We need a hydraulic lifting exoskeleton on a tether for our handling research. One person wears it, picks up a railway door by its edges, carries it a few slow steps and holds it for fitting. The door weighs 60 kg and is 25 to 70 mm thick where you grip it. Its skin dents above 2 kN of squeeze. He should be able to hold it 250 mm in front of his chest at chest height, and squat with 80° at the hips and 100° at the knees. We want the angle and force of every driven joint logged. We'll build three a year for our own experiments, in an indoor hall with some oil on the floor.

Our test wearers are of one build: up to 80 kg, 415 mm from hip to knee, 400 mm from knee to ankle, 310 mm wide over the belt, feet 230 mm apart, shoes up to 290 by 105 mm. The floor unit exists. It gives 207 bar through a DN10 hose with a DN12 return, and 24 V, 40 W and Ethernet in one cable. Empty, the suit hangs from our hoist. Worn, with the arms forward, it has to pass a gate 1.2 m wide. Please aim for 70 kg without the floor unit.

Safety comes first. If oil pressure or current fails, the suit must stand still and keep hold of the door, and a helper must then be able to let the wearer down without stripping the suit. Letting go of the controls has to stop it, and wearer and helper each need a stop within reach. We'll change sensors and cables often, so those must be easy to get at. Try to keep parts and machining under €120,000 a suit.

## Design

**What the suit has to hold**

The wearer (80 kg), the door (60 kg) and a suit that I count at 80 kg make 220 kg, or 2,158 N on one foot. In a squat each leg takes half, 1,079 N. Each arm takes 30 kg, 294 N. Lengths below are in mm; x is forward, y to the left, z up, from a point between the hips.

**1. Legs outside the wearer, feet inside the legs**

The suit's legs stand at y = ±240, outside his own. His feet are 230 apart, so each tread lies 125 inboard of its leg. That offset governs the hip and the ankle.

- On one foot the whole mass balances over that foot, near the wearer's middle. A hip roll axis straight above the leg would then carry up to 2,158 N × 0.240 m = 518 N·m. I put the axis at y = 106, behind the wearer, where it is at most 229.
- Hip yaw stands further in, at y = 36, centred by springs. Its inward stop at 1° keeps the hip liner about 161 from the middle even at full roll, 6 outside his belt; a stop at 4° would let it in to 142.
- Ankle roll is passive. Two urethane springs of 500 N/mm, 31 from the axis, give 2 × 500 × 31² = 961 N·m/rad, or 17 N·m a degree. Coil springs alone would be far too soft here; two light ones outboard only keep the foot seated.

**2. Cylinders with the valves on them**

A central valve block would send six hoses past each hip, for hip, knee and ankle. With a servo valve on every cylinder, one pressure and one return hose serve all three. The price is weight on the moving links.

All fourteen cylinders share one valve face. Twelve drive joints and two drive clamps. Cylinders act on pins 48 to 68 from the joints' axes, without gears. At 207 bar a 20 bore pushes 6.5 kN and pulls 4.9; a 22 bore gives 7.9 and 6.2; a 30 bore pushes 14.6.

**3. Each driven joint, need against supply**

- Hip roll, 20 bore: one foot asks up to 229 N·m, and the rod pulls. It gives about 250 at its weakest, 9% more, on a weight that is still estimated. If suit, wearer and door turn out above 240 kg, it needs a 22 bore, which would give about 320.
- Hip, 22 bore: in the full squat the hip lies 272 behind the ankle. About 165 kg above the hips (estimated) asks 809 N × 0.272 = 220 N·m a leg with the weight over the ankle, and 809 N × 0.312 = 252 with it over the tread's middle. It gives 294 at 80°, so the weight may lie at most 91 ahead of the ankle. A 20 bore would give 243 and fail.
- Knee, 20 bore: the knee lies 137 ahead of the ankle, so 1,079 × 0.137 = 148 N·m. It gives 328 at 100° and 174 at 120°.
- Ankle, 22 bore: standing on the ball of one foot asks 2,158 × 0.105 = 227 N·m, and the rod pulls. It gives 266 at its weakest. A 20 bore would give 208 and fail.
- Elbow, 22 bore: 294 N × 0.467 plus about 10 for the forearm is 148 N·m. It gives 187 with the arm nearly straight.
- Shoulder, 30 bore: 294 N × 0.776 plus about 30 for the arm is 258 N·m. It gives 418 with the arm level. A 20 bore would give 186 and fail.

Through the valve, 7 L/min moves a 20 bore at 371 mm/s, which turns the knee at about 310°/s where its lever is longest.

**4. Pivots that take a moment**

The offset foot tips every leg joint sideways, so each pivot is a pair of opposed taper roller bearings on a hollow 42CrMo4 pin between two cheeks. A ground spacer sets the preload, and peeled shims fill the fork. Plain bushes would need clearance, which the leg's length would magnify at the foot.

The roll pivot is worst. Load under the ball of the foot acts 363 ahead of it: 2,158 × 0.363 = 783 N·m. Over about 45 between pressure centres that is 17 kN a bearing, and about 20 with weight and cylinder pull, against a static rating of about 27. The pin, 20 with a 12 bore, takes about 13.4 kN at the worse cheek, 14 outside the pressure centre: 188 N·m, or roughly 275 MPa.

Hardened dowels carry the moment through screwed forks; screws only clamp.

**5. A clamp that holds without denting**

Each clamp is a cylinder in the forearm pushing a pad toward a fixed pad on a hook, with a gap of 20 to 80. At full pressure it would squeeze with 6.5 kN. A 50 bar reducing valve brings that to 314 mm² × 5 N/mm² = 1.57 kN. To hold 294 N between two faces it needs a friction coefficient of only 0.09. The hook is weakest at its 36 × 16 jaw, with 1,571 N × 56 / 1,536 mm³ = 57 MPa.

The arm swings sideways freely on a passive joint, because the door itself ties both hands together.

**6. Standing still when the supply fails**

Brakes on twelve joints would add mass and leave the clamps unsolved. A leak-free holding valve under each servo valve seats when pressure goes, on joints and clamps alike. Its release spindle takes a long key through openings in the covers, so a helper can lower one joint at a time.

The stop chain has two channels. Rear button, wearer's pendant, computer watchdog and the enabling switches in both grips lie in series. Opening any of them cuts the servo valves and the pump, shuts the supply valve and opens the dump valve.

**7. Sensing and wiring**

A load cell sits between each rod and its rod end or pad. A magnet on the pivot pin faces a small board on the next link. Twelve identical boards read the angles and drive the nearby valves over a bus, so one short lead serves each sensor. The shoulders have a magnetic scale ring round the shaft. At shoulder, elbow, hip, knee and ankle a clip and a slack loop carry the bus over the joint.

**8. Materials and processes for three a year**

- Load-bearing links are aluminium 7075-T6, milled from plate or block and windowed where stress is low. Castings would need patterns for six pieces a year.
- Front and rear frames are milled 6061-T6.
- Foot and tread plates are laser-cut 7075, then drilled.
- Pins, shafts and rods are turned 42CrMo4; pistons and glands are phosphor bronze.
- Barrels are milled 7075 with honed bores. The hip and knee barrels are too deep to hone in our shop, so they take a honed steel liner.
- Covers are PA12, sintered and painted. There are 41 shapes, and that many moulds would swallow the budget. Walls are 2 thick, with screw wells reaching down to the frame.
- Bought: valves, load cells, rod ends, bearings, seals, urethane springs, hose fittings, grips, harness and shoe bindings.

**Building it**

1. Seal, close and pressure-test the cylinders with their valves.
2. Press bearing cups into hubs; add cones, spacers and shields.
3. Pin the yaw blocks and hip arms between the pelvis plates; add frames and bridge.
4. Fit the roll cylinders, the left shoulder and its cylinder, the anchor beam, then the right cylinder and shoulder.
5. Fit manifold and tether clamp; hang the torso by its M12 eye.
6. Pin on legs and feet with the front hip covers, then fit the back plate with its cards.
7. Fit torso covers, then leg covers and arms, laying each hose before the cover that hides it.
8. Flush, bleed and proof-load under the hoist.

**Servicing it**

- Covers come off with M4 screws, and the upper pack covers slide backward with the arms in place, once the lower ones are off and the lamps and stop button unplugged.
- The cards unplug through windows in the side plates.
- Hoses plug into swivel sockets, or end in banjos or, at the knee, in union nuts.

**Check against the brief**

- 60 kg door: met standing, by the joint figures above. In the full squat the hip has a third in reserve with the weight over the ankle, and a sixth with it over the tread's middle; to be tested.
- Grip 25 to 70 mm: met, 20 to 80. Squeeze under 2 kN: met, 1.57.
- 250 mm before the chest: met, about 300 from the chest to the near face of a 70 thick door with the arm level.
- Squat: ranges met, 90° and 120°, with the ankle at its 20° limit. With the door and the weight over the tread's middle, each hip needs 252 N·m and gives 294. The knees then come 409 ahead of the hips while the clamps reach about 450, so the door must pass above the knees. That and the balance are to be tested. Can the door wait on trestles above his knees?
- Slow steps: missed, and to be tested once mended. With all the load on the tread's middle, 2,158 N × 0.125 m = 270 N·m, ankle roll leans 16° of its 20°. At the hips that is 860 × sin 16° = 237 toward the raised foot, and he falls. No spring will mend that: its push fades as the leg leans outward over the standing foot, where the need doubles from 1,079 N × 0.125 m = 135 N·m. A cylinder with a holding valve must drive each ankle roll, its angle and force logged too; room for it has to be found. With hip, knee and ankle all at full speed, the last hose loses an estimated 35 bar.
- Wearer's sizes: leg lengths and foot spacing met, for this one build only. Belt: met. Full inward yaw and roll together would bring the liner to about 142 from the middle with a yaw stop at 4°, 13 inside it; the stop at 1° gives back 355 × sin 3° = 19, which makes 161, 6 outside it. Shoes: met, on a tread 300 long, by a binding whose straps stand 106 apart; one with 92 would be too narrow.
- Gate of 1.2 m: met, about 1.03 m over the arm hoses.
- 70 kg: missed. My estimate is 80 kg before hoses, oil and the ankle roll cylinders; fourteen valve sets and paired bearings are the price of decisions 2 and 4. Will you accept it?
- 207 bar, hose sizes and Ethernet: met. 40 W: computer 12, lamps 6, two solenoids 16 and about 6 for the rest leave no reserve; to be measured, and if it is over, the solenoids must be held at a lower current once they have pulled in.
- Logging: met, with angle and force at all twelve driven joints.
- Standing on failure, release and stops: provided; to be tested. Locked in mid-step it tips over with him, so when worn it needs an overhead fall arrester; the eye's load in catching 220 kg and the way through the gate have to be worked out. Access: met for cables and boards; a load cell comes out only after its rod end or clamp pad is unscrewed, and its own thread is locked. That is too slow for frequent changes, so a quicker fastening has to be worked out. Hoist: met, by an eye rated for 340 kg. Grip on an oily floor: to be tested.
- €120,000: not costed. Printed covers, one valve face, one joint board and stock bearings serve it.
- Weak spots: torque falls to about half or less at the ends of hip, knee, shoulder and elbow travel, and the hip roll cylinder has the least reserve.

**Still open**

The model that follows has no fall arrester and no ankle roll cylinders yet; 1 holds up its release.

1. Work out the fall arrester and the ankle roll cylinders, and try both with a dummy.
2. Price the suit, work out a quicker fastening for the load cells, and settle weight and trestles with you.

design.py (build123d, millimetres) builds the pieces and their assembly, and ends with product, the parts list, where each made piece names the folder of its shop programs. Its other words: bodies: what moves as one, the first standing still; joins: how the copies of a body hold; joints: a tree, each at 0 in the pose drawn; stops: copies that meet at the end of a range; loops: pins that close a linkage; springs: their two ends; cables: drawn only; order: each copy with the way it comes from, and how far; show: about six seconds of the product at work; bends: pressed aside as the other moves; yearly: how many are made in a year; spec: the ratings, loads, sizes and flows of such a product; drives: what moves each axis; tools: tool points with their payload; balances: it walks, flies, swims or balances; tolerances: datums, sizes and fits that matter, by piece. Part 1 of 5:

FILE: design.py
"""Tethered full-body hydraulic lifting exoskeleton: twelve powered joints, six passive ones and two clamps.

x is forward, y to the wearer's left, z up. A link has its origin on its upper joint and runs along -z;
the torso has its origin between the hips. Handed pieces are drawn for the left side.
"""
import functools
import math
from collections import defaultdict
from contextlib import contextmanager, nullcontext

from build123d import *


# ---- Skeleton
LEG_Y, THIGH, SHANK, ANKLE_Z = 240, 415, 400, 145
ANKLE_DROP = 56  # from the pitch axis down to the roll axis
PELVIS_X, YAW_Y, ROLL_Y = -290, 36, 106  # hip yaw and hip roll axes
SHOULDER_X, SHOULDER_Y, SHOULDER_Z = -325, 315, 440
ELBOW_AT = (45, -305)
POSE = {"roll": 0, "hip": 8, "knee": 21, "ankle": 13, "shoulder": 54, "swing": 0, "elbow": 48, "clamp": 45}
# Yaw swings the hip arm toward the wearer, so its inward stop holds the liner outside his belt
RANGE = {"yaw": (-1, 20), "roll": (-16, 16), "hip": (-10, 90), "knee": (0, 120), "ankle": (-20, 20), "ankle roll": (-20, 20),
         "shoulder": (-45, 90), "swing": (-15, 45), "elbow": (10, 120), "clamp": (20, 80)}
HIP_Z = ANKLE_Z + THIGH * math.cos(math.radians(POSE["hip"])) + SHANK * math.cos(math.radians(POSE["ankle"]))

# ---- Screws and fits. Cap screws are class 12.9, the others 10.9; 42CrMo4 comes quenched and tempered
# Screws in metal, pivot nuts, glands, load cells and rod ends go in with thread locker, pistons and liners with locking sealant
PITCH = {2.5: 0.45, 3: 0.5, 4: 0.7, 5: 0.8, 6: 1, 8: 1.25, 10: 1.5, 12: 1.75}
CLEAR = {2.5: 2.7, 3: 3.4, 4: 4.5, 5: 5.5, 6: 6.6, 8: 9, 10: 11}
CAP_HEAD = {3: 5.5, 4: 7, 5: 8.5, 6: 10, 8: 13}  # ISO 4762
BUTTON_HEAD = {2.5: 4.7, 3: 5.7, 4: 7.6, 5: 9.5, 6: 10.5, 8: 14}  # ISO 7380
LEAD_IN, SLIP, RUN, PRESS, CUP_GRIP = 0.5, 0.02, 0.05, 0.05, 0.03
DOWEL_GRIP = 0.03  # the piece that keeps a hardened dowel is reamed so much under size, the one that comes off it H7
# Roll cheeks, shoulder shafts and board brackets are reamed SLIP over size, and each pattern in one set-up, so that all their dowels enter at once
DOWEL_POSITION = 0.015  # diameter of the zone for such a hole's axis

# ---- Pivots: two opposed taper roller bearings (ISO 355) in a hub, on a pin between two cheeks
LARGE = dict(name="Large", number="32004", bore=20, outer=42, width=15, cup=12, hub=54, wide=54, cheek=16, head=3, thread=17, nut=(28, 5), shim=0.5)
SMALL = dict(name="Small", number="30202", bore=15, outer=35, width=11.75, cup=10, hub=44, wide=40, cheek=10, head=6, thread=12, nut=(22, 4), shim=0.5)
SHOULDER = dict(name="Shoulder", number="32908", bore=40, outer=62, width=15, cup=12, hub=74, wide=76, shim=0)
# The spacer between the cones is ground to give 0.02 of preload. The hub enters its fork with 1 mm to spare, which two peeled shims then fill
PROUD, SHIELD_T = 1, 0.3  # between hub and cheek; a Nilos ring's sheet
PIN_WALL = 2.5  # of a hollow pivot pin, at its thread
HUB, FORK, CHEEK = LARGE["hub"] / 2, LARGE["wide"] / 2 + PROUD, LARGE["cheek"]
SMALL_HUB, SMALL_FORK = SMALL["hub"] / 2, SMALL["wide"] / 2 + PROUD
PLATE, TANG = 10, 16.5  # thickness of a link plate, and half the room between two
MAGNET_D, MAGNET_H, MAGNET_NOSE, HOLDER_D, GLUE = 6, 2.5, 3, 10, 0.1  # magnetised across; 1.25 to 1.75 from the encoder chip
BRACKET_RISE, BRACKET_T, LONG_REACH, SHORT_REACH = 21.5, 4, 60, 41
BRACKET_PIN, BRACKET_PIN_DEPTH = 3, 5
BOARD_T, JOINT_BOARD_D, JOINT_BOARD_PCD = 1.6, 40, 33

# ---- Cylinders, 20.7 MPa
BORE = {"Long": 20, "Medium": 22, "Wide": 30, "Short": 22, "Clamp": 20, "Roll": 20}
STROKE = {"Long": 120, "Medium": 98, "Wide": 94, "Short": 80, "Clamp": 60, "Roll": 34}  # knee, hip, shoulder, ankle and elbow, clamp, hip roll
# The shoulder's piston bottoms at -48 and 93 degrees, short of the dead centres at -58 and 122
BARREL, ROD, GLAND_THREAD = {20: 32, 22: 32, 30: 40}, {20: 10, 22: 10, 24: 10, 30: 14}, {20: 24, 22: 26, 24: 26, 30: 33}  # by the bore; 24 is the hip's, round its liner
BORE_FLOOR, ROD_STUB, PISTON_L, GLAND_L, GLAND_FLANGE = 14, 1, 15, 21, 3
DEAD = BORE_FLOOR + ROD_STUB + PISTON_L + GLAND_L  # a barrel's length less its stroke
LINED, LINER_WALL, LINER_SEAT = ("Long", "Medium"), 1, 21  # these barrels are too deep to hone, and take a honed steel liner
ROD_OUT, ROD_FLATS, RELIEF, RELIEF_R, CELL_STUD = 6, 4, 0.8, 0.75, 13
# By the rod: its threads and spanner flats, its load cell, and its rod end ISO 12240-4 K
LIGHT = dict(rod=10, thread=8, stud=10.5, flats=8, cell=(19, 13), pin=10, ball=(19, 14), head=(28, 10.5), length=43, nut=17, kN=14)
HEAVY = dict(rod=14, thread=12, stud=14.5, flats=12, cell=(25, 17), pin=12, ball=(22.2, 16), head=(32, 12), length=50, nut=19, kN=32)
ENDS = {10: LIGHT, 14: HEAVY}
CELL_LEADS = {"hip": (0, 1, 0), "knee": (0, -1, 0), "ankle": (0, 1, 0), "shoulder": (0, -1, 0), "elbow": (0, -1, 0), "clamp": (-1, 0, 0), "roll": (-1, 0, 0)}
# Hip and ankle have a longer rod with a stop tube behind its piston: the stroke ends within 4 degrees of the wearer's range, and the spanner flats stay bare
RODS = {**{kind: kind for kind in STROKE}, "Ankle": "Short"}  # each rod's barrel
SLEEVES, ROD_MORE = {"Medium": ("Short inner sleeve", 12), "Ankle": ("Inner sleeve", 44)}, 12
BALL_W, CRANK_BALL_W = LIGHT["ball"][1], HEAVY["ball"][1]
CLOSED = {rod: DEAD + ROD_OUT + end["cell"][1] + end["length"] for rod, end in ENDS.items()}  # from eye to eye, less the stroke
EYE_PIN, ANCHOR_PIN, BUSH_WALL, EYE_BOSS = 10, 16, 1, 16
CLIPS = {EYE_PIN: (8, 16, 1), ANCHOR_PIN: (12, 23, 1.3)}  # DIN 6799, by the pin: groove, outside, thickness
BUSH_L = {20: 30, 22: 30, 30: 40}
EYE_PINS = {"Roll": 40, "Short": 54, "Medium": 62, "Long": 88, "Wide": 94}
EYE_BOSSES = {"Long": (FORK - BALL_W / 2, CHEEK), "Short": (FORK - TANG, CHEEK), "Elbow": (SMALL_FORK - BALL_W / 2, PLATE)}
PISTON_SEAL, GLAND_RING, ROD_SEAL = -4.9, -2.4, 4.9  # diameters, from the bore's and the last from the rod's; grooves after ISO 7425
GLAND_DEPTH, BORE_LEAD, SEAL_W, SQUEEZE = 10, 0.7, 1.8, 0.8
STUD = {5: 4, 8: 8, 14: 12, 16: 12}  # length of a fitting's stud by its thread, ISO 9974 from M8 on
SOCKET_D, SOCKET_TOP, PLUG, FERRULE = 13, 9, (7, 5), (11.5, 13)  # a plug-in hose coupling: socket, and the nipple's plug and ferrule
# At the knee, bent nipples lead both hoses behind the lever's boss. As the knee folds they slide under it, and their slack bows out inside the shin cover
NIPPLE_BEND, NIPPLE_LEGS, NIPPLE_SPLAY, UNION, UNION_NUT = 45, (6, 8), (0, 22), (10, 6), 12  # the union's thread and its length
EYE_H, EYE_L, ELBOW_L, ELBOW_H, BANJO_L, GUARD_L, COUPLING_L = 11, 15, 14, 12, 12, 38, 56
BRANCHES = (-20, -40)  # from the pad's normal, the banjo eyes of hip and knee
PAD, PAD_L, VALVE_BACK, VALVE_H, VALVE_FOOT = 12, 46, 27, 27, 6  # the pad and its ports are measured from the barrel's side
PORT_R, VALVE_SCREWS, VALVE_PIN = 6.1, (11.9, 13.1), (11.5, 5)  # valve face ISO 10372 size 01, with its locating pin
OIL = {"pressure": 1, "return": -1}  # the side of x on which every barrel and valve has that port
HOLDING_T, REDUCING_T = 8, 10  # sandwich valves under the servo valve
FITTING_AT, CAP_PORT, BRIDGE_PORT = (7, 5), 20, -1
PISTON_GROOVE, GLAND_GROOVE, ROD_GROOVES, GROOVE_W = 7.2, -16.5, (-8.5, -1.5), 2.2
GUIDE_GROOVE, GUIDE_W, GUIDE_T, PISTON_PLAY = 11, 2.5, 1.55, 0.3  # guide ring ISO 10766: only it touches the bore
PAYLOAD, BAR, FLOW = 60, 207, 7  # kg, bar, L/min through a valve
CLAMP_BAR, CLAMP_FLOW = 50, 0.4  # behind a clamp's reducing valve and its orifice: 1.57 kN, 21 mm/s
# Pushing, from the weakest end of the range to its best: hip 223 to 431 N m, knee 174 to 443, ankle 335 to 379, shoulder 205 to 730, elbow 187 to 381.
HIP_LEVER, HIP_ANCHOR = (43, 34), (62, -265)
KNEE_LEVER, KNEE_ANCHOR = (-34, -59), (-62, -124)
ANKLE_LEVER, ANKLE_ANCHOR, ANKLE_SLOT, ANKLE_GAP = (-48, 4), (-55, -174), (-28, -13), (30, 11)
ELBOW_LEVER, ELBOW_ANCHOR = (19, -346), (-76, -224)
CRANK, CRANK_LEAD, SHOULDER_ANCHOR, CRANK_Y = 50, 59, (-322, 173), 117
ROLL_LEVER, ROLL_ANCHOR_Z, BALL_SPACER = (54, 30), 138, (12.6, 3)  # the rod's ball lies on the yaw axis, so that yaw leaves the roll alone

# ---- Legs
TANG_SCREWS, TANG_DOWELS = (92, 116), (76, 130)  # through every screwed fork, dowels carry the moment and line up the two halves
THIGH_COVER_SCREWS, KNEE_COVER_SCREWS = [(12, -135), (12, -185)], [(-13, -275), (-14, -319)]
SHIN_COVER_SCREWS, CALF_COVER_SCREWS = [(17, -95), (17, -215)], [(-15, -290), (14, -335)]
SHANK_POSTS, POST_THREAD = [(-25, -161), (0, -245), (0, -315)], 18
KNEE_BRACKET_LEAN, ELBOW_BRACKET_LEAN = 10, 12
SPRING_X, SPRING_Y, BUFFER = (50, -66), 31, (10.5, 25, 50)  # the urethane spring, ISO 10069-1: bore, outside, length
ANKLE_SPRINGS = [(x, s * SPRING_Y) for x in SPRING_X for s in (-1, 1)]
WING_Z, DECK_Z, DECK_T, SPRING_SEAT, WING_T = -32, -80, 12, 2, 10
ANKLE_SPRING = dict(wire=2, outer=15, active_coils=12, free_length=64, fitted_length=WING_Z - DECK_Z + SPRING_SEAT)
RISER_SCREWS, TUB_SCREWS = [(x, y) for x in (-11, 11) for y in (-30, 30)], [(50, 0), (-66, 0)]
FOOT_Y, SOLE_T, FOOT_T, FOOT_CELL_H, TREAD_T = -125, 8, 10, 12, 8
FOOT_SHAPE = [(-64, FOOT_Y, 46), (105, FOOT_Y, 57), (142, FOOT_Y, 48), (105, FOOT_Y, 57)]
FOOT_CELLS = [(x, FOOT_Y + y) for x in (-76, 152) for y in (-22, 22)]
BINDING_SCREWS = [(-30, FOOT_Y), (72, FOOT_Y)]
FOOT_TOP = SOLE_T + FOOT_T - ANKLE_Z
STRAP_SCREWS, STRAP_POST, STRAP_POST_L, STRAP_T, STRAP_PLATE_T = [(14, -308), (14, -336)], 14, 37, 3, 6

# ---- Hips
SPRING_R, WINDOW_DEPTH, STOP_R, SWING_STOP_R, DOWEL, DOWEL_DEPTH = 35, 9.2, 58, 38, 8, 10
YAW_STOP_DEPTH = 9  # with a flat floor, its hole leaves a wall to the roll bearings' bore
HIP_SPRING = dict(wire=3, outer=19, active_coils=6, free_length=45, fitted_length=44)
ARM_ROOT, ARM_TIP = ROLL_Y + 72, -52  # the hip arm's ends: y at the back, x at the front
ROLL_SCREWS, HIP_SCREWS = [(82, 0), (98, 0)], [(-74, -15), (-74, 15), (-100, 0)]
ROLL_DOWEL, ROLL_DOWEL_L, ROLL_DOWEL_OUT = 10, 30, 14
ROLL_DOWELS, HIP_DOWELS = [(y, z) for y, _ in ROLL_SCREWS for z in (-17, 17)], [(-62, 0), (-114, 0)]
HIP_FRONT_SCREWS, HIP_REAR_SCREWS, HIP_LINER_SCREWS = [(-88, 240), (-120, 240)], [(-172, 223), (-303, 228)], [(-136, 0), (-162, 0)]

# ---- Torso
FRAME_T, FRONT_X, REAR_X = 12, -216, -376  # middle planes of the two frames
SIDE_Y, FRAME_TOP, BRIDGE_T = 170, 500, 22
FOOT_SCREWS, SIDE_SCREWS, BRIDGE_SCREWS = (-26, 26), (150, 280, 405), (-14, 14)
BEAM_SCREWS = (SHOULDER_ANCHOR[1] - 22, SHOULDER_ANCHOR[1] - 44)
HOUSING_PCD, HOUSING_FLANGE, SHAFT_FLANGE, FLANGE_SCREW, SHAFT_BORE = 88, 8, 15, 19.5, (25, 89)
SCALE_RING_D, SCALE_RING_T, CRANK_T, CRANK_BOSS = 81, 8, 30, 6
# The crank is shrunk on its hexagon, whose flats run out in a radius: 120 MPa of bending there at the rated load, 235 with the torque at stall
CRANK_HEX, RUN_OUT, FLANGE_DOWEL, CRANK_HUB, CRANK_EAR, CRANK_PIN_L, FORK_THROAT = 34, 3, 20, 31, 8, 40, 17.5
WASHER_D, WASHER_T, WASHER_PCD, WASHER_BORE = 46, 5, 25, 10
HOUSING_R, TIE_D, TIE_THREAD, TIE_AT = 55, 14, 20, (-37.5, 30.5)  # the tie, from the shoulder's axis, keeps the cylinders from tipping the housings outward
FLANGE_Y = SIDE_Y + SHOULDER["wide"] + PROUD
NECK = SHOULDER_Y - FLANGE_Y - SHAFT_FLANGE
READER_SCREWS = [(SHOULDER_X - 8, SHOULDER_Z - 52), (SHOULDER_X + 8, SHOULDER_Z - 52)]
UPPER_PACK_SCREWS, LOWER_PACK_SCREWS = [(-362, 305), (-240, 305)], [(-362, 175), (-300, 160), (-224, 196)]
ROLL_ARCH = [(-306, 116, 3), (-272, 176, 12), (-236, 176, 12), (-236, 116, 3)]  # the side plate's arch over the roll valve's release spindle
CONNECTOR, CONNECTORS = (34, 11), {"Lamp": (-288, 193), "Stop": (-358, 193)}  # length and width; on the side plate, below the upper cover's edge
YOKE_SCREWS = [(140, 440), (158, 385)]
BACK_SCREWS, BACK_T, PAD_T = [(y, z) for y in (-60, 60) for z in (125, 462)], 3, 20
BACK_SHAPE = [(-85, 95, 30), (85, 95, 30), (122, 290, 200), (88, 482, 30), (-88, 482, 30), (-122, 290, 200)]
HARNESS_SCREWS, CHEST_X = [(0, 462), (0, 125)], 100
SHOULDER_STRAP = [(-182, 34, 440), (-158, 42, 450), (-134, 56, 478), (-106, 74, 520), (-50, 90, 546), (14, 92, 524), (66, 86, 462), (91, 78, 390),
                  (96, 68, 310), (96, 56, 230), (96, 42, 170), (96, 30, 128)]
SLIDERS, D_RINGS = [(s * 77, 378) for s in (1, -1)], [(s * y, z) for s in (1, -1) for y, z in ((66, 290), (50, 195))]
MANIFOLD_Z, MANIFOLD, MANIFOLD_OFF = 215, (50, 180, 56), 12  # it stands off the frame, to leave room for fingers round the couplings
PRESSURE_X, RETURN_X, GALLERY_Z = -38, -18, 10  # the galleries, from the manifold's mounting face
GALLERIES = {"pressure": PRESSURE_X, "return": RETURN_X}
MANIFOLD_SCREWS = [(y, z) for y in (-44, 44) for z in (-19, 21)]
OUTLETS = {"arm": (61, 1), "shoulder": (75, 1), "roll": (78, -1)}  # y, and top or bottom; the legs are fed from the ends
TETHER_Y, CARTRIDGE_Y = 28, 15
MANIFOLD_PORTS = {"Accumulator": (PRESSURE_X, 22, 28), "Pressure sensor": (PRESSURE_X, 58, -28), "Filter": (PRESSURE_X, -TETHER_Y, -28), "Return pipe": (RETURN_X, TETHER_Y, -28)}
CARTRIDGES = {"Supply valve": ((PRESSURE_X, -TETHER_Y, 28), (0, 0, 1)), "Dump valve": ((0, CARTRIDGE_Y, GALLERY_Z), (1, 0, 0)),
              "Relief valve": ((0, -CARTRIDGE_Y, GALLERY_Z), (1, 0, 0))}
PORT_DEPTH, CARTRIDGE_STUD, CARTRIDGE_NOSE, CARTRIDGE_L = 14.5, 9, (8, 29), 36
FILTER_L, GAUGE_L, SOCKET_L, SOCKET_AT = 70, 45, 22, (0, 125)
TETHER_HOSE, TETHER_CABLE = 19, 8
TETHER_CLAMP_Z, TETHER_CLAMP, TETHER_CAP_T, TETHER_CAP_SCREWS, TETHER_CLAMP_SCREWS = 10, (70, 18), 14, (-25, 25), (-8, 8)
HARNESS_T, HARNESS_TAB, WASHER = 8, 38, (30, 2)  # the harness is screwed on by two tabs that dip through the pad
HARNESS_POST_L = PAD_T + HARNESS_T - STRAP_T - WASHER[1]
STANDOFF, HATCH = 25, 55  # the cards come out with the back plate, through a hatch of that half width
CARDS = {"Computer": ((100, 72), 405), "Trunk board": ((100, 120), 295), "Power board": ((100, 82), 190)}  # size, height
SOCKETS = {  # on each card, whose x points to the right
    "Computer": {"power": (-22, -28), "tether": (22, -28), "bus": (0, -28)},
    "Trunk board": {"computer": (0, 46), "power": (0, -50), "pressure": (0, -36),
                    **{f"{side} {name}": (x, 42 - 20 * k) for side, x in (("left", -36), ("right", 36)) for k, name in enumerate(("arm", "reader", "cell", "valve", "leg"))}},
    "Power board": {"tether": (0, -35), "computer": (-24, 35), "trunk": (24, 35), "stop": (0, 35), "pendant": (-26, -35), "supply": (42, 16), "dump": (-42, 16),
                    "left lamp": (-42, -16), "right lamp": (42, -16), "left grip": (-43, 0), "right grip": (43, 0)},
}
CLIP_EYE = 4  # a cable clip holds each bus before the loop that crosses a joint, so far above its face
# Degrees round a joint board; the sockets at opposite angles are alike, and change places on the right
JOINT_SOCKETS, SOCKET_H = {"bus A": 42, "valve A": 87, "cell A": 160, "bus B": -42, "valve B": -87, "cell B": -160}, 6

# ---- Arms
SWING_SCREWS, ELBOW_SCREWS = (-62, -84), [(-12, -214), (12, -238)]
SWING_DOWELS, ELBOW_DOWELS, FOREARM_DOWELS = [(-12, -73), (12, -73)], [(16, -211), (-16, -241)], [(0, -174), (0, -226)]
ARM_WINDOW = [(-13, -98), (-13, -134), (-20, -150), (-20, -198), (13, -198), (13, -171), (20, -155), (20, -98)]
POD_SCREWS, SLEEVE_SCREWS = [(12, -42), (-12, -42)], [(-20, -125), (20, -180)]
FOREARM_SCREWS, WRIST_SCREWS, FOREARM_COVER_SCREWS = [(0, -190), (0, -210)], (-246, -268), [(10, -200), (-36, -220)]
CLAMP_Z, CLAMP_PAD_D, CLAMP_PAD_T, JAW_PAD_T = -264, 38, 16, 5
FOREARM_HALF, COLLAR_Z, COLLAR_SCREWS, COLLAR = 18, -227, (-11, 11), (14, 50, 16)  # the collar: along the forearm, across it, high
HOOK_Y, HOOK_T, HOOK_H, JAW_T, JAW_BOSS = 78, 22, 36, 16, 10
JAW_Z = CLAMP_Z - STROKE["Clamp"] - DEAD - ROD_OUT - LIGHT["cell"][1] - CLAMP_PAD_T - JAW_PAD_T - RANGE["clamp"][1]  # the fixed pad's seat
GRIP_Z, GRIP_Y, GRIP_X, SENSOR_T, GRIP_SCREWS = -305, -135, (-78, 22), 22, (-9, 9)

# ---- Covers. A corner of a side outline is (x, z), with the width and depth of the bevel on the edge that follows it
WALL, SEAM, LIP, WELL_FLOOR, GLAND_SEAT = 2, 0.3, 50, 3, 3.5
THIGH_COVER = dict(y=(-62, 66), radius=5, side=[(-40, -54, 9, 5), (-45, -110, 9, 6), (-35, -176, 10, 7), (64, -268, 10, 7), (118, -298, 20, 16),
                                                 (129, -253, 26, 16), (99, -150, 18, 14), (68, -72, 9, 5)])
THIGH_RIB = [(61, -70), (92.5, -152), (104, -190), (125, -240), (140, -240), (140, -70)]
LINER_SLOTS, KNEE_VENT = [(x, -290, -254) for x in (-42, -28)], (40, -326)
# A straight key reaches the release spindle of each covered holding valve through these
KNEE_RELEASE = (32, -264, -246)
ANKLE_RELEASE, SHOULDER_RELEASE, ROLL_RELEASE, RELEASE_D = (-82, -280), (81, 298, 321), (-258, 180, 199), 8
KNEE_COVER = dict(y=(-62, 66), radius=5, side=[(-52, -88), (-74, -94, 26, 16), (-123, -214), (-109, -268), (-66, -347), (58, -386), (84, -386, 16, 14),
                                                (110, -333)])
KNEE_COVER_NOTCH = [(-51, -60, 1), (-48, -216, 20), (39, -288, 60), (150, -358, 1), (150, -60, 1)]
SHIN_COVER = dict(y=(-62, 62), radius=5, side=[(-22, -32), (-33, -168, 8, 6), (-9, -208, 8, 6), (48, -277), (70, -277, 16, 14), (87, -225, 20, 14),
                                                (73, -118, 20, 14), (48, -32)])
CALF_COVER = dict(y=(-57, 57), radius=5, side=[(-40, -122), (-56, -124, 12, 8), (-82, -146, 12, 8), (-101, -220, 18, 12), (-106, -270, 18, 12), (-92, -344, 14, 10),
                                                (-76, -372), (30, -364), (54, -344, 10, 8), (58, -306)])
CALF_COVER_NOTCH = [(-37, -100, 1), (-38, -232, 20), (36, -296, 20), (90, -318, 1), (90, -100, 1)]
DUCT = dict(y=(40, 74), radius=5, side=[(-20, -30, 8, 8), (-29, -174, 8, 8), (-14, -199, 6, 6), (8, -193, 8, 8), (10, -30)])
KNEE_RING, ANKLE_RING = (43, 56, 76), (40, 54.5, 68)  # radius, from y, to y
KNEE_ARCH_ENDS, ANKLE_ARCH_ENDS = (-17, 17), (-16, 11)  # x where the end wall stops square behind the arch round a joint
ANKLE_COVER = dict(y=(-58, 58), radius=10, side=[(-108, -50), (-108, -108), (70, -112), (76, -50)],
                   front=[(-58, -112), (58, -112), (58, -68), (0, -46), (-58, -68)])
HIP_COVER = [  # sections: inner edge, outer edge, bottom, top
    ((66, 183), (66, 297), -32, 54), ((0, 183), (0, 298), -32, 55), ((-66, 183), (-66, 299), -32, 56), ((-125, 181), (-140, 299), -33, 56),
    ((-172, 172), (-225, 294), -35, 54), ((-205, 152), (-312, 268), -39, 48), ((-226, 124), (-368, 196), -44, 39), ((-233, 92), (-384, 100), -46, 34)]
HIP_SEAM = -150  # in one piece the hip cover is longer than the powder bed
PACK = dict(y=(-60, 205), radius=24, side=[(-170, 52), (-170, 590), (-385, 582), (-436, 538, 46, 60), (-468, 450, 44, 60), (-480, 335, 40, 60),
                                           (-476, 205, 40, 60), (-450, 122, 40, 60), (-396, 52)],
            front=[(-60, 52), (120, 52), (205, 128), (205, 385), (165, 510), (114, 596), (-60, 476)])
PACK_SEAM, PACK_FRONT = 207, -200
CREST_SEAM, CREST_SCREWS = (-327, 370), [(-260, 400), (-282, 382)]  # parted here, the upper cover comes off backward with the arm in place
YOKE = dict(y=(-30, 213), radius=6, side=[(-150, 500), (-158, 600), (-228, 596), (-262, 470), (-222, 322), (-192, 322)],
            front=[(-30, 322), (213, 322), (211, 388), (170, 514), (114, 599), (-30, 500)], more=[((-150, 150, 500), (0.7, 0.7, 0.06))])
FLANK = dict(y=(150, 209), radius=8, side=[(-212, 84), (-112, 88, 14, 10), (-99, 104, 14, 10), (-99, 136, 14, 10), (-180, 202), (-212, 202)],
             more=[((-190, 209, 0), (0.25, 1, 0))])
DRUM_R, DRUM_Y = 59, (165, 226, 250)
LOUVRES, LAMP_AT, LAMP = (478, 506, 534), (-283, 250), (162, 50, 6)
LAMP_SCREWS = [(x, z) for x in (-52, 0, 52) for z in (-17, 17)]
STOP_BUTTON_AT, STOP_WELL = (-442, -102, 352), 68  # sunk in a well
CREST_NOTCH = (-265, -249, 556)
PENDANT, PENDANT_AT, PENDANT_OUT, PENDANT_SCREWS = (36, 80, 28), (-172, 204.5, 136), (0.25, 1, 0), [(23, -20), (23, 0)]  # on the left flank
CORD, CORD_COIL = [(-254, 162, 553), (-243, 194, 495), (-238, 226, 390), (-230, 226, 310), (-205, 226, 235)], (11, 24)  # its line; radius and turns
POD = dict(radius=50, x=(-58, 70), low=-98, edge=8)
POD_SEAM, POD_CAP_R, POD_CAP_T, POD_CAP_PCD, POD_HATCH = -14, 25, 2, 60, 42
HOOD = dict(y=(-8, 70), radius=9, side=[(-64, 12), (34, 12), (34, 46), (4, 76, 18, 22), (-64, 76, 12, 12)])
BULGE = dict(y=(0, 88), radius=20, side=[(-88, 18, 22, 22), (-84, -70, 22, 22), (-60, -104, 16, 16), (8, -104, 18, 18), (14, 18, 14, 14)])
POD_THROAT, POD_THROAT_Z = [(-4, 44), (4, 44), (4, 65.5, 4), (-4, 65.5)], (10, 18)  # a blunt edge where the rooms of hood and bulge meet
POD_GLANDS = [((23, y, 60), (1, 0, 1)) for y in (9, 31)] + [((x, 71, 38), (0, 1, 0)) for x in (-36, 0)]
HIP_GLANDS = [((x, 202, 49), (-0.5, -1, 1)) for x in (-256, -290)]
SLEEVE = dict(y=(-30, 38), radius=7, side=[(-36, -106, 10, 10), (-46, -180, 8, 8), (-36, -199), (42, -199, 12, 12), (50, -106)],
              front=[(-30, -199), (31, -199), (38, -106), (-30, -106)])
FOREARM_COVER = dict(y=(-30, 37), radius=5, side=[(22, -51), (-30, -51), (-88, -186, 5, 4), (-91, -234), (31, -234, 9, 8)],
                     front=[(-30, -234), (37, -234), (35, -165), (23, -51), (-30, -51)])
FOREARM_COVER_NOTCH = [(-19, -40, 1), (-17, -135, 70), (-62, -184, 10), (-110, -184, 1), (-110, -40, 1)]

X, Y, Z = Vector(1, 0, 0), Vector(0, 1, 0), Vector(0, 0, 1)
SIDES = {"Left": 1, "Right": -1}
BOTH = (1, -1)
CUT, KEEP = Mode.SUBTRACT, Mode.INTERSECT
hole_table = []  # the holes of the piece in hand, as on its drawing
turned_outlines = []  # and its turned outline


# ---------------------------------------------------------------- Sketches and features

def around(items):
    """Each item with the one that follows it."""
    return zip(items, [*items[1:], items[0]])


def polar(radius, degrees, centre=(0, 0)):
    return centre[0] + radius * math.cos(math.radians(degrees)), centre[1] + radius * math.sin(math.radians(degrees))


def arcs_and_lines(arcs):
    """A face from arcs (start, middle, end), joined by lines."""
    edges = []
    for (start, middle, end), following in around(arcs):
        if (start - end).length > 1e-6:
            edges.append(Edge.make_three_point_arc(start, middle, end))
        if (end - following[0]).length > 1e-6:
            edges.append(Edge.make_line(end, following[0]))
    return Face(Wire(edges))


def outline(corners, radius=0):
    """A polygon of (u, v) or (u, v, corner radius)."""
    points, arcs = [Vector(*c[:2]) for c in corners], []
    for k, (p, following) in enumerate(around(points)):
        r = corners[k][2] if len(corners[k]) > 2 else radius
        a, b = (points[k - 1] - p).normalized(), (following - p).normalized()
        half = math.radians(a.get_angle(b)) / 2
        arcs.append((p + a * (r / math.tan(half)), p + (a + b).normalized() * (r / math.sin(half) - r), p + b * (r / math.tan(half))) if r else (p, p, p))
    return arcs_and_lines(arcs)


def oblong(u0, u1, v0, v1, radius=0):
    return outline([(u0, v0), (u1, v0), (u1, v1), (u0, v1)], radius)


def disc(radius, centre=(0, 0)):
    return Face(Wire.make_circle(radius, Plane(origin=(*centre, 0))))


def hexagon(flats):
    return outline([polar(flats / math.sqrt(3), 30 + 60 * k) for k in range(6)])


def lobes(circles):
    """The outline that a belt takes round circles (u, v, radius), anticlockwise; a negative radius is a hollow."""
    normals = []
    for a, b in around(circles):
        step = Vector(b[0] - a[0], b[1] - a[1])
        normals.append(math.degrees(math.atan2(step.Y, step.X) - math.acos((a[2] - b[2]) / step.length)))
    arcs = []
    for k, (u, v, r) in enumerate(circles):
        sweep = (normals[k] - normals[k - 1]) % math.copysign(360, r)
        arcs.append([Vector(*polar(r, normals[k - 1] + sweep * t, (u, v))) for t in (0, 0.5, 1)])
    return arcs_and_lines(arcs)


def blended(faces, radius):
    """Faces joined into one, with a radius where they meet."""
    face = faces[0].fuse(*faces[1:]).clean().faces()[0]
    ends = [(e.position_at(t), e.tangent_at(t)) for e in face.edges() for t in (0, 1)]
    ways = lambda v: [way for at, way in ends if (at - Vector(v)).length < 1e-4]
    return face.fillet_2d(radius, [v for v in face.vertices() if ways(v)[0].cross(ways(v)[1]).length > 0.02])


def arc_slot(radius, start, end, width):
    half, middle = width / 2, (start + end) / 2
    at = lambda r, a: Vector(*polar(r, a))
    return arcs_and_lines([[at(radius + half, a) for a in (start, middle, end)],
                           [at(radius, end) + at(half, end + a) for a in (0, 90, 180)],
                           [at(radius - half, a) for a in (end, middle, start)],
                           [at(radius, start) + at(half, start + a) for a in (180, 270, 360)]])


def grown(corners, by):
    """An anticlockwise polygon with its edges moved outward."""
    points, out = [Vector(*c[:2]) for c in corners], []
    for k, (p, following) in enumerate(around(points)):
        a, b = (p - points[k - 1]).normalized().cross(Z), (following - p).normalized().cross(Z)
        q = p + (a + b) * (by / (1 + a.dot(b)))
        out.append((q.X, q.Y, corners[k][2] + by))
    return out


def laid(face, axis, at):
    """A sketch across an axis: (y, z) across x, (x, z) across y, (x, y) across z."""
    return {"x": Plane.YZ.offset(at), "y": Plane.XZ.offset(-at), "z": Plane.XY.offset(at)}[axis] * face


def prism(face, axis, start, end, mode=Mode.ADD):
    return extrude(laid(face, axis, min(start, end)), abs(end - start), dir={"x": X, "y": Y, "z": Z}[axis], mode=mode)


def turned(corners):
    """Revolves (radius, z) about z."""
    turned_outlines.append(corners)
    return revolve(Plane.XZ * outline(corners), Axis.Z)


def peg(at, way, d, length, mode=Mode.ADD):
    return extrude(Plane(at, z_dir=way) * disc(d / 2), length, dir=way, mode=mode)


def hole(kind, at, into, d, depth, section, **more):
    hole_table.append(dict(kind=kind, at=tuple(Vector(at)), into=tuple(into), d=d, depth=depth, **more))
    revolve(Plane(at, z_dir=into).location * (Plane.XZ * outline(section)), Axis(at, into), mode=CUT)


def drilled(at, into, d, depth, through=True, countersink=0):
    mouth = [(countersink / 2, 0), (d / 2, (countersink - d) / 2)] if countersink else [(d / 2, 0)]
    hole("drill", at, into, d, depth, [(0, 0), *mouth, (d / 2, depth), (0, depth + (0 if through else 0.3 * d))], through=through, countersink=countersink)


def reamed(at, into, d, depth, through=True, flat=False):
    pilot, drill_depth = round(d - 0.2, 1), depth + (0 if through else 0.6 if flat else 1)
    floor = [(0, depth)] if through else [(pilot / 2, depth), (pilot / 2, drill_depth), (0, drill_depth + (0 if flat else 0.3 * pilot))]
    hole("ream", at, into, d, depth, [(0, 0), (d / 2 + 0.3, 0), (d / 2, 0.3), (d / 2, depth), *floor],
         through=through, pilot=pilot, drill_depth=drill_depth, countersink=d + 0.6, flat=flat)


def tapped(at, into, d, depth, through=False, pitch=None, flat=False):
    pitch = pitch or PITCH[d]
    pilot, drill_depth = round(d - pitch + 0.01, 1), depth + (0 if through else 2 * pitch)
    floor = [(0, depth)] if through else [(pilot / 2, depth), (pilot / 2, drill_depth), (0, drill_depth + (0 if flat else 0.3 * pilot))]
    hole("tap", at, into, d, depth, [(0, 0), (d / 2, 0), (d / 2, depth), *floor], through=through, pitch=pitch, pilot=pilot, drill_depth=drill_depth, flat=flat)


def sunk(at, into, d, depth):
    """A counterbore."""
    hole("sink", at, into, d, depth, [(0, 0), (d / 2, 0), (d / 2, depth), (0, depth)], through=False)


def seat_depth(size):
    return size["width"] + SHIELD_T + size["shim"] - PROUD


def bearing_seats(size, centre, axis):
    """Two N7 seats with a shoulder between them."""
    r, depth = (size["outer"] - CUP_GRIP) / 2, seat_depth(size)
    peg(Vector(centre) - axis * size["wide"] / 2, axis, size["outer"] - 6, size["wide"], CUT)
    for s in BOTH:
        hole("seat", Vector(centre) + axis * s * size["wide"] / 2, axis * -s, 2 * r, depth, [(0, 0), (r + LEAD_IN, 0), (r, LEAD_IN), (r, depth), (0, depth)], through=False)


def on_y(points, y):
    return [(x, y, z) for x, z in points]


def on_x(points, x):
    return [(x, y, z) for y, z in points]


def on_z(points, z):
    return [(x, y, z) for x, y in points]


def mirrored(part):
    with BuildPart() as other:
        add(part.mirror(Plane.XZ))
    return other.part


def faceted(y, radius, side, front=(), more=(), wall=0):
    """A body of flat facets with rounded edges, from its side and front outlines; with wall, the room inside it."""
    planes = [(Y * y[0], -Y), (Y * y[1], Y), *((Vector(p), Vector(n).normalized()) for p, n in more)]
    for a, b in around(side):
        at, out = Vector(a[0], y[1], a[1]), Vector(b[1] - a[1], 0, a[0] - b[0]).normalized()
        planes.append((at, out))
        if len(a) > 2:
            planes.append((at - out * a[2], (out * a[3] + Y * a[2]).normalized()))
    for a, b in around(front) if front else ():
        planes.append((Vector(0, *a), Vector(0, b[1] - a[1], a[0] - b[0]).normalized()))
    core = Solid.make_box(1600, 1600, 1600, Plane((-800, -800, -800)))
    for at, out in planes:
        if max((Vector(v) - at).dot(out) for v in core.vertices()) > 0.01 - radius:
            core = core.split(Plane(at - out * radius, z_dir=out), Keep.BOTTOM)
    return core.offset_3d([], radius - wall, kind=Kind.ARC)


def notch(corners, y, wall=0):
    """What is cut from a leg cover where its neighbour lies, with a bevel on the outer face."""
    return Solid.make_loft([laid(outline(grown(corners, wall + flare)), "y", at).outer_wire() for at, flare in ((-y - 2, 0), (y - 7 - wall / 2, 0), (y + 2 - wall / 2, 11))], ruled=True)


def screw_wells(seats, way, within):
    """Bosses from a cover's wall down to the frame, each with a well for an M4 screw."""
    add([Solid.make_cylinder(6.5, 120, Plane(seat, z_dir=way)) & within for seat in seats])
    well = Solid.revolve(Plane.XZ * outline([(0, 0), (CLEAR[4] / 2, 0), (CLEAR[4] / 2, WELL_FLOOR), (4.25, WELL_FLOOR), (4.25, 120), (0, 120)]), 360, Axis.Z)
    add([Plane(seat, z_dir=way) * well for seat in seats], mode=CUT)


def gland_seats(glands, within):
    """A flat seat for each hose gland and its nut, with a collar up to the cover's wall where that slopes."""
    seats = [(Vector(at), Vector(way).normalized()) for at, way in glands]
    for at, way in seats:
        add([peg(at, -way, 25, GLAND_SEAT, Mode.PRIVATE), peg(at, -way, 25, 18, Mode.PRIVATE) - within, peg(at - way * GLAND_SEAT, way, 25, 22, Mode.PRIVATE) & within])
    for at, way in seats:
        peg(at, -way, 16.3, GLAND_SEAT, CUT)
        peg(at, way, 21, 20, CUT)
        peg(at - way * GLAND_SEAT, -way, 21, 16, CUT)


def slab(axis, start, end, mode=KEEP):
    prism(oblong(-900, 900, -900, 900), axis, start, end, mode)


# ---------------------------------------------------------------- Standard parts and bought units

def shank(d, length):
    tip = min(0.12 * d, 0.6)
    return [(0, -length), (d / 2 - tip, -length), (d / 2, tip - length)]


def make_cap_screw(d, length):
    r = CAP_HEAD[d] / 2
    with BuildPart() as screw:
        turned([*shank(d, length), (d / 2, 0), (r, 0), (r, 0.9 * d), (0.9 * r, d), (0, d)])
        prism(hexagon(0.78 * d), "z", 0.45 * d, d, CUT)
    return screw.part


def make_button_screw(d, length):
    r, h = BUTTON_HEAD[d] / 2, 0.55 * d
    with BuildPart() as screw:
        turned([*shank(d, length), (d / 2, 0), (r, 0), (r, 0.15 * h), (0.9 * r, 0.4 * h), (0.43 * r, h), (0, h)])
        prism(hexagon(0.6 * d), "z", 0.4 * h, h, CUT)
    return screw.part


def make_sunk_screw(d, length):
    with BuildPart() as screw:
        turned([*shank(d, length), (d / 2, -0.62 * d), (1.12 * d, 0), (0, 0)])
        prism(hexagon(0.62 * d), "z", -0.4 * d, 0, CUT)
    return screw.part


def make_tapping_screw(d, length):
    r, h = 0.96 * d, 0.72 * d
    with BuildPart() as screw:
        turned([*shank(d, length), (d / 2, 0), (r, 0), (r, 0.6 * h), (0.6 * r, h), (0, h)])
        for a, b in ((0.5 * r, 0.3), (0.3, 0.5 * r)):
            prism(oblong(-a, a, -b, b), "z", 0.4 * h, h, CUT)
    return screw.part


def make_ring(inner, outer, length):
    """A sleeve, washer, plain bearing, magnet, dowel or scale ring, or the room of a coil spring."""
    with BuildPart() as ring:
        turned([(inner / 2, 0), (outer / 2, 0), (outer / 2, length), (inner / 2, length)])
    return ring.part


def make_dowel(d, length):
    """ISO 8734; the end with the lead goes in first."""
    r, lead = d / 2, d / 5
    with BuildPart() as pin:
        turned([(0, 0), (r - lead * math.tan(math.radians(15)), 0), (r, lead), (r, length), (0, length)])
    return pin.part


def make_seal(inner, outer):
    """Free; its groove squeezes it by a seventh."""
    with BuildPart() as seal:
        turned([(d / 2, z, 0.8) for d, z in ((inner, 0), (outer, 0), (outer, SEAL_W), (inner, SEAL_W))])
    return seal.part


def make_o_ring(bore, cord):
    with BuildPart() as ring:
        Torus((bore + cord) / 2, cord / 2)
    return ring.part


def make_cup(size):
    """A taper roller bearing's outer ring, its back on z = 0."""
    r, h = size["outer"] / 2, size["cup"]
    with BuildPart() as cup:
        turned([(r - 4.5, 0), (r - 0.6, 0), (r, 0.6), (r, h), (r - 1.8, h)])
    return cup.part


def make_cone(size):
    """Its inner ring with the rollers."""
    r, bore, h, top = size["outer"] / 2 - 0.03, size["bore"] / 2, size["cup"], size["width"]
    with BuildPart() as cone:
        turned([(bore, 0), (r - 4.5, 0), (r - 1.8, h), (bore + 4.5, h + 1), (bore + 4.5, top), (bore + 0.6, top), (bore, top - 0.6)])
    return cone.part


def make_shield(size):
    """A Nilos ring: clamped on the cone, its rim runs on the cup's face and keeps the grease in."""
    r, bore, top = size["outer"] / 2 - 1, (size["bore"] + 2 * RUN) / 2, size["width"]
    with BuildPart() as shield:
        turned([(bore, top), (r - SHIELD_T, top), (r - SHIELD_T, size["cup"] + RUN), (r, size["cup"] + RUN), (r, top + SHIELD_T), (bore, top + SHIELD_T)])
    return shield.part


def make_cone_spacer(size):
    return make_ring(size["bore"] + 2 * RUN, size["bore"] + 4, size["wide"] - 2 * seat_depth(size))


def make_shim(size):
    return make_ring(size["bore"] + 2 * RUN, size["bore"] + 9, size["shim"])


def make_lock_nut(size):
    (d, h), bore = size["nut"], size["thread"] / 2
    with BuildPart() as nut:
        turned([(bore, 0), (d / 2, 0), (d / 2, h - 1), (d / 2 - 1.5, h), (bore, h)])
        with PolarLocations(d / 2, 4):
            Box(4, 4, 2 * h, mode=CUT)
    return nut.part


def make_e_clip(pin):
    groove, outside, thick = CLIPS[pin]
    with BuildPart() as clip:
        turned([(groove / 2, 0), (outside / 2, 0), (outside / 2, thick), (groove / 2, thick)])
        prism(oblong(0, outside, 0.7 - groove / 2, groove / 2 - 0.7), "z", 0, thick, CUT)
    return clip.part


def make_rod_end(end):
    (head, wide), r, length = end["head"], end["pin"] / 2, end["length"]
    with BuildPart() as body:
        prism(disc(head / 2), "y", -wide / 2, wide / 2)
        chamfer(body.edges().filter_by(GeomType.CIRCLE), 1)
        turned([(r, -length), (r + 2, -length), (r + 2, -head / 2 - 4), (r - 0.5, 3 - head / 2), (0, 3 - head / 2), (0, 20 - length), (r, 20 - length)])
        prism(hexagon(end["nut"]) - disc(r + 1), "z", -length, 6.5 - length)
        Sphere(end["ball"][0] / 2 + 0.03, rotation=(90, 0, 0), mode=CUT)
    return body.part


def make_rod_end_ball(end):
    d, wide = end["ball"]
    with BuildPart() as ball:
        Sphere(d / 2, rotation=(90, 0, 0))
        prism(disc(d) - disc(end["pin"] / 2), "y", -wide / 2, wide / 2, KEEP)
    return ball.part


def make_load_cell(end):
    (d, length), bore, stud, floor = end["cell"], end["thread"] / 2, end["pin"] / 2, end["stud"] + 1
    with BuildPart() as cell:
        turned([(bore, 0), (d / 2 - 1, 0), (d / 2, 1), (d / 2, length - 1), (d / 2 - 1, length), (stud, length), (stud, length + CELL_STUD), (0, length + CELL_STUD), (0, floor), (bore, floor)])
        prism(oblong(-d, d, -d, d) - oblong(1.5 - d / 2, d / 2 - 1.5, 1 - d, d - 1), "z", 0, 4, CUT)  # spanner flats
    return cell.part


def valve_face(high):
    """A valve's foot: its ports, its screw holes, and the pin that lets it on one way round only."""
    prism(oblong(-16, 16, -17, 17, 3), "z", 0, high)
    peg((*VALVE_PIN, 0), -Z, 1.5, 1.5)
    with GridLocations(2 * VALVE_SCREWS[0], 2 * VALVE_SCREWS[1], 2, 2):
        Cylinder(CLEAR[3] / 2, 2 * high, mode=CUT)
    with PolarLocations(PORT_R, 4):
        Cylinder(1.5, 2 * high, mode=CUT)


def make_sandwich_valve(high, ends=(-1,)):
    with BuildPart() as valve:
        valve_face(high)
        peg((*VALVE_PIN, high), -Z, 2, 2, CUT)
        for s in ends:  # the socket of its setting screw, or those in both ends of its release spindle
            peg((16 * s, 0, high / 2), X * -s, 3, 2, CUT)
    return valve.part


def make_servo_valve():
    with BuildPart() as valve:
        valve_face(VALVE_FOOT)
        prism(oblong(-15, 15, -9, 9, 2), "z", VALVE_FOOT, 15)
        turned([(0, VALVE_FOOT), (12, VALVE_FOOT), (12, VALVE_H, 3), (0, VALVE_H)])
    return valve.part


def make_port_socket(rise=0):
    """It is screwed home by a key in its mouth, before the hose is plugged in. With rise, it is also the hollow screw of a banjo eye."""
    top, (plug, deep) = rise + SOCKET_TOP, PLUG
    with BuildPart() as socket:
        turned([(2, -STUD[8]), (4, -STUD[8]), (4, rise), (SOCKET_D / 2, rise), (SOCKET_D / 2, top, 1), (plug / 2, top), (plug / 2, top - deep), (2, top - deep)])
        prism(hexagon(5), "z", rise + 1, top - deep, CUT)
        if rise:
            peg((-4, 0, rise / 2), X, 3.5, 8, CUT)
    return socket.part


def make_hose_nipple():
    """Swaged on its hose, it latches and swivels in a socket."""
    (plug, deep), (d, length) = PLUG, FERRULE
    with BuildPart() as nipple:
        turned([(2, -deep), (plug / 2 - LEAD_IN, -deep), (plug / 2, LEAD_IN - deep), (plug / 2, 0), (d / 2 - 1, 0), (d / 2, 2), (d / 2, length - 1), (d / 2 - 0.7, length), (2, length)])
    return nipple.part


def make_banjo_union():
    """The hollow screw of a banjo eye, with a threaded nose for a union nut."""
    top, (d, length) = EYE_H + SOCKET_TOP, UNION
    with BuildPart() as union:
        turned([(2, -STUD[8]), (4, -STUD[8]), (4, EYE_H), (SOCKET_D / 2, EYE_H), (SOCKET_D / 2, top - length), (d / 2, top - length), (d / 2, top), (2, top)])
        prism(hexagon(5), "z", EYE_H + 1, top, CUT)
        peg((-4, 0, EYE_H / 2), X, 3.5, 8, CUT)
    return union.part


def make_bent_nipple():
    """Its tube leans toward x, and its union nut locks it that way."""
    (rise, leg), lean, (d, length) = NIPPLE_LEGS, Z.rotate(Axis.Y, NIPPLE_BEND), UNION
    ferrule = Plane(Z * rise + lean * leg, z_dir=lean) * make_hose_nipple().split(Plane.XY, Keep.TOP)
    with BuildPart() as nipple:
        with BuildLine() as tube:
            FilletPolyline((0, 0, 0), Z * rise, Z * rise + lean * leg, radius=9)
        sweep(disc(PLUG[0] / 2) - disc(2), tube.line)
        add(ferrule)
        prism(hexagon(UNION_NUT) - disc(2), "z", LEAD_IN - length, 2)
        peg((0, 0, 0), -Z, d, length, CUT)
    return nipple.part


def make_banjo_eye():
    """Swaged on its hose, along x, it stands still while its hollow screw turns."""
    with BuildPart() as eye:
        peg((0, 0, 0), Z, SOCKET_D, EYE_H)
        peg((0, 0, EYE_H / 2), X, EYE_H - 1, EYE_L)
        peg((0, 0, 0), Z, 8 + 2 * RUN, EYE_H, CUT)
        peg((0, 0, 2), Z, 10.5, EYE_H - 4, CUT)
        peg((0, 0, EYE_H / 2), X, 4, EYE_L, CUT)
    return eye.part


def make_coupling(d):
    """A quick coupling with both halves mated; d is its release sleeve."""
    with BuildPart() as coupling:
        turned([(4, -STUD[14]), (7, -STUD[14]), (7, 0), (10, 0), (10, 16), (d / 2, 16, 1), (d / 2, 40, 2), (12, 40), (12, COUPLING_L, 1), (4, COUPLING_L)])
        prism(hexagon(22) - disc(5), "z", 0, 10)
    return coupling.part


def make_banjo(thread, d, height, reach):
    """A hollow screw and its eye, with the pipe's or hose's socket along x."""
    way, stud = thread / 4, STUD[thread]
    with BuildPart() as banjo:
        turned([(0, height / 2), (way, height / 2), (way, -stud), (thread / 2, -stud), (thread / 2, 0), (d / 2, 0), (d / 2, height, 1), (0, height)])
        prism(hexagon(0.6 * thread), "z", 0.75 * height, height, CUT)
        peg((way + 1.5, 0, height / 2), X, 0.75 * height, reach - way - 1.5)
    return banjo.part


def make_hose_gland():
    """It takes a hose through a cover, and keeps it from kinking there. Its bore passes the hose's nipple."""
    bore = (FERRULE[0] + LEAD_IN) / 2
    with BuildPart() as gland:
        turned([(bore, -7), (8, -7), (8, 0), (6.8, 0), (6.8, 15), (7.3, 17), (7.3, GUARD_L - 1), (6.6, GUARD_L), (bore, GUARD_L)])
        prism(hexagon(18) - disc(6.5), "z", 0, 9)
    return gland.part


def make_gland_nut():
    with BuildPart() as nut:
        prism(hexagon(18) - disc(8), "z", 0, 3)
    return nut.part


def make_tether_fitting(handle):
    """Swaged into a tether hose: a ball valve in the supply, a swivel in the return, which nothing may shut."""
    with BuildPart() as fitting:
        turned([(10.5, -16), (13, -16), (17, -8), (17, 8), (13, 16), (10.5, 16)])
        if handle:
            peg((15, 0, 0), X, 9, 7)
            prism(oblong(-5, 5, -8, 26, 4), "x", 22, 25)
    return fitting.part


def make_cable_clip():
    with BuildPart() as clip:
        prism(oblong(-6, 6, -6, 6, 2), "z", 0, 1.5)
        prism(outline([(-3.5, 1.5), (3.5, 1.5), (3.5, 7.5, 3), (-3.5, 7.5, 3)]) - disc(2, (0, CLIP_EYE)), "x", -2, 2)
    return clip.part

def make_connector(poles):
    """A latching in-line plug and socket, mated."""
    (length, high), half = CONNECTOR, 1.5 + poles
    with BuildPart() as connector:
        prism(oblong(-length / 2, 4, -half, half, 1), "z", 0, high)
        prism(oblong(4, length / 2, 1 - half, half - 1), "z", 1.5, high - 1.5)
        prism(oblong(-2, 10, -1.5, 1.5), "z", high - 1.5, high + 1)
    return connector.part


def make_screw_in_unit(thread, d, length, outlet=False, nose=()):
    """An accumulator, filter, pipe, sensor, cartridge valve or socket on its threaded stud."""
    top = [(thread / 2, length), (thread / 2, length - PORT_DEPTH), (0, length - PORT_DEPTH)] if outlet else [(0, length)]
    with BuildPart() as unit:
        turned([*(nose or [(0, -STUD[thread]), (thread / 2, -STUD[thread])]), (thread / 2, 8), (d / 2, 8, d / 12), (d / 2, length, d / 5), *top])
        prism(hexagon(thread + 5), "z", 0, 7)
    return unit.part


def make_cartridge(body, passes=False):
    """Its nose crosses one gallery and seals in the bore behind it; the valve lies between the nose's tip and its side."""
    d, length = CARTRIDGE_NOSE
    with BuildPart() as valve:
        add(make_screw_in_unit(14, body, CARTRIDGE_L,
                               nose=[(0, -length), (d / 2 - LEAD_IN, -length), (d / 2 - SLIP, 1 - length), (d / 2 - SLIP, -CARTRIDGE_STUD), (7, -CARTRIDGE_STUD)]))
        if passes:
            peg((0, 0, -length), Z, 5.5, 14, CUT)
            peg((-d, 0, RETURN_X), X, 4.5, 2 * d, CUT)
    return valve.part


def make_eye_bolt():
    with BuildPart() as bolt:
        turned([*shank(12, 20.5), (6, 0), (15, 0), (15, 4), (10, 10), (0, 10)])
        with Locations(Location((0, 0, 27), (0, 90, 0))):
            Torus(21, 5.5)
    return bolt.part


def make_standoff():
    with BuildPart() as standoff:
        prism(hexagon(5.5), "z", 0, STANDOFF)
        peg((0, 0, 0), Z, 3, 8, CUT)
        peg((0, 0, STANDOFF), -Z, 3, 8, CUT)
    return standoff.part


def make_reader():
    with BuildPart() as reader:
        prism(oblong(-13, 13, -11, 11, 1), "z", 0, SCALE_RING_T - 1)
        for x in (-8, 8):
            drilled((x, 0, SCALE_RING_T - 1), -Z, CLEAR[3], SCALE_RING_T)
            sunk((x, 0, SCALE_RING_T - 1), -Z, 6.5, 3)
    return reader.part


def make_foot_cell():
    with BuildPart() as cell:
        turned([*shank(6, 8), (3, 0), (13, 0), (13, FOOT_CELL_H - 2), (7, FOOT_CELL_H), (2.5, FOOT_CELL_H), (2.5, 3), (0, 3)])
    return cell.part


def make_grip_sensor():
    with BuildPart() as sensor:
        prism(oblong(-18, 18, GRIP_Z - 12, WRIST_SCREWS[0] + 10, 5), "y", -SENSOR_T, 0)
        for z in WRIST_SCREWS:
            drilled((0, -SENSOR_T, z), Y, CLEAR[8], SENSOR_T)
            sunk((0, -SENSOR_T, z), Y, 14, 9)
        for x in GRIP_SCREWS:
            tapped((x, -SENSOR_T, GRIP_Z), Y, 5, 12)
    return sensor.part


def make_grip():
    length = GRIP_X[1] - GRIP_X[0]
    with BuildPart() as grip:
        turned([(3, 0), (12, 0), (11, 8, 10), (14.5, 45, 150), (11.5, length - 22, 20), (16, length - 14, 4), (16, length, 3), (3, length),
                (3, length - 14), (0, length - 14), (0, 14), (3, 14)])
        for way in (X.rotate(Axis.Z, s * 22) for s in BOTH):  # the clamp's button and the reset button
            peg(way * 12 + Z * (length - 8), way, 9, 7)
    return grip.part


def make_clamp_pad():
    r = CLAMP_PAD_D / 2
    with BuildPart() as pad:
        turned([(5, 0), (9, 0), (9, 4), (r, 4, 1), (r, CLAMP_PAD_T, 3), (0, CLAMP_PAD_T), (0, CELL_STUD + 1), (5, CELL_STUD + 1)])
    return pad.part


def make_jaw_pad():
    with BuildPart() as pad:
        turned([(0, 0), (HOOK_H / 2 - 0.5, 0), (HOOK_H / 2 - 0.5, JAW_PAD_T, 2), (0, JAW_PAD_T)])
    return pad.part


def make_lamp():
    length, width, h = LAMP
    with BuildPart() as lamp:
        prism(oblong(-length / 2, length / 2, -width / 2, width / 2, width / 2 - 2), "z", 0, h / 2)
        prism(oblong(18 - length / 2, length / 2 - 18, -8, 8, 7), "z", h / 2, h)
        for x, y in LAMP_SCREWS:
            peg((x, y, 0), Z, CLEAR[3], h, CUT)
    return lamp.part


def make_stop_button():
    with BuildPart() as button:
        turned([(0, -40), (9.5, -40), (9.5, -13), (11, -13), (11, 0), (14.75, 0), (14.75, 11), (9, 11), (9, 20), (20, 26), (20, 39, 6), (0, 39)])
    return button.part


def make_pendant():
    """The wearer's stop button and the reset button look forward, along x; y is down."""
    deep, high, thick = PENDANT
    with BuildPart() as pendant:
        prism(oblong(-deep / 2, deep / 2, -high / 2, high / 2, 4), "z", 0, thick)
        fillet(pendant.edges().group_by(Axis.Z)[-1], 2)
        prism(oblong(0, deep / 2 + 10, -6, 26, 3), "z", 0, LAMP[2] / 2)
        for y, d, start, end in ((-24, 12, 0, 8), (-24, 24, 8, 16), (32, 10, 0, 3)):
            peg((deep / 2 + start, y, thick / 2), X, d, end - start)
        for x, z in PENDANT_SCREWS:
            peg((x, -z, 0), Z, CLEAR[3], LAMP[2] / 2, CUT)
    return pendant.part


def card_holes(name):
    w, h = CARDS[name][0]
    return [(u * (w / 2 - 5), v * (h / 2 - 5)) for u in BOTH for v in BOTH]
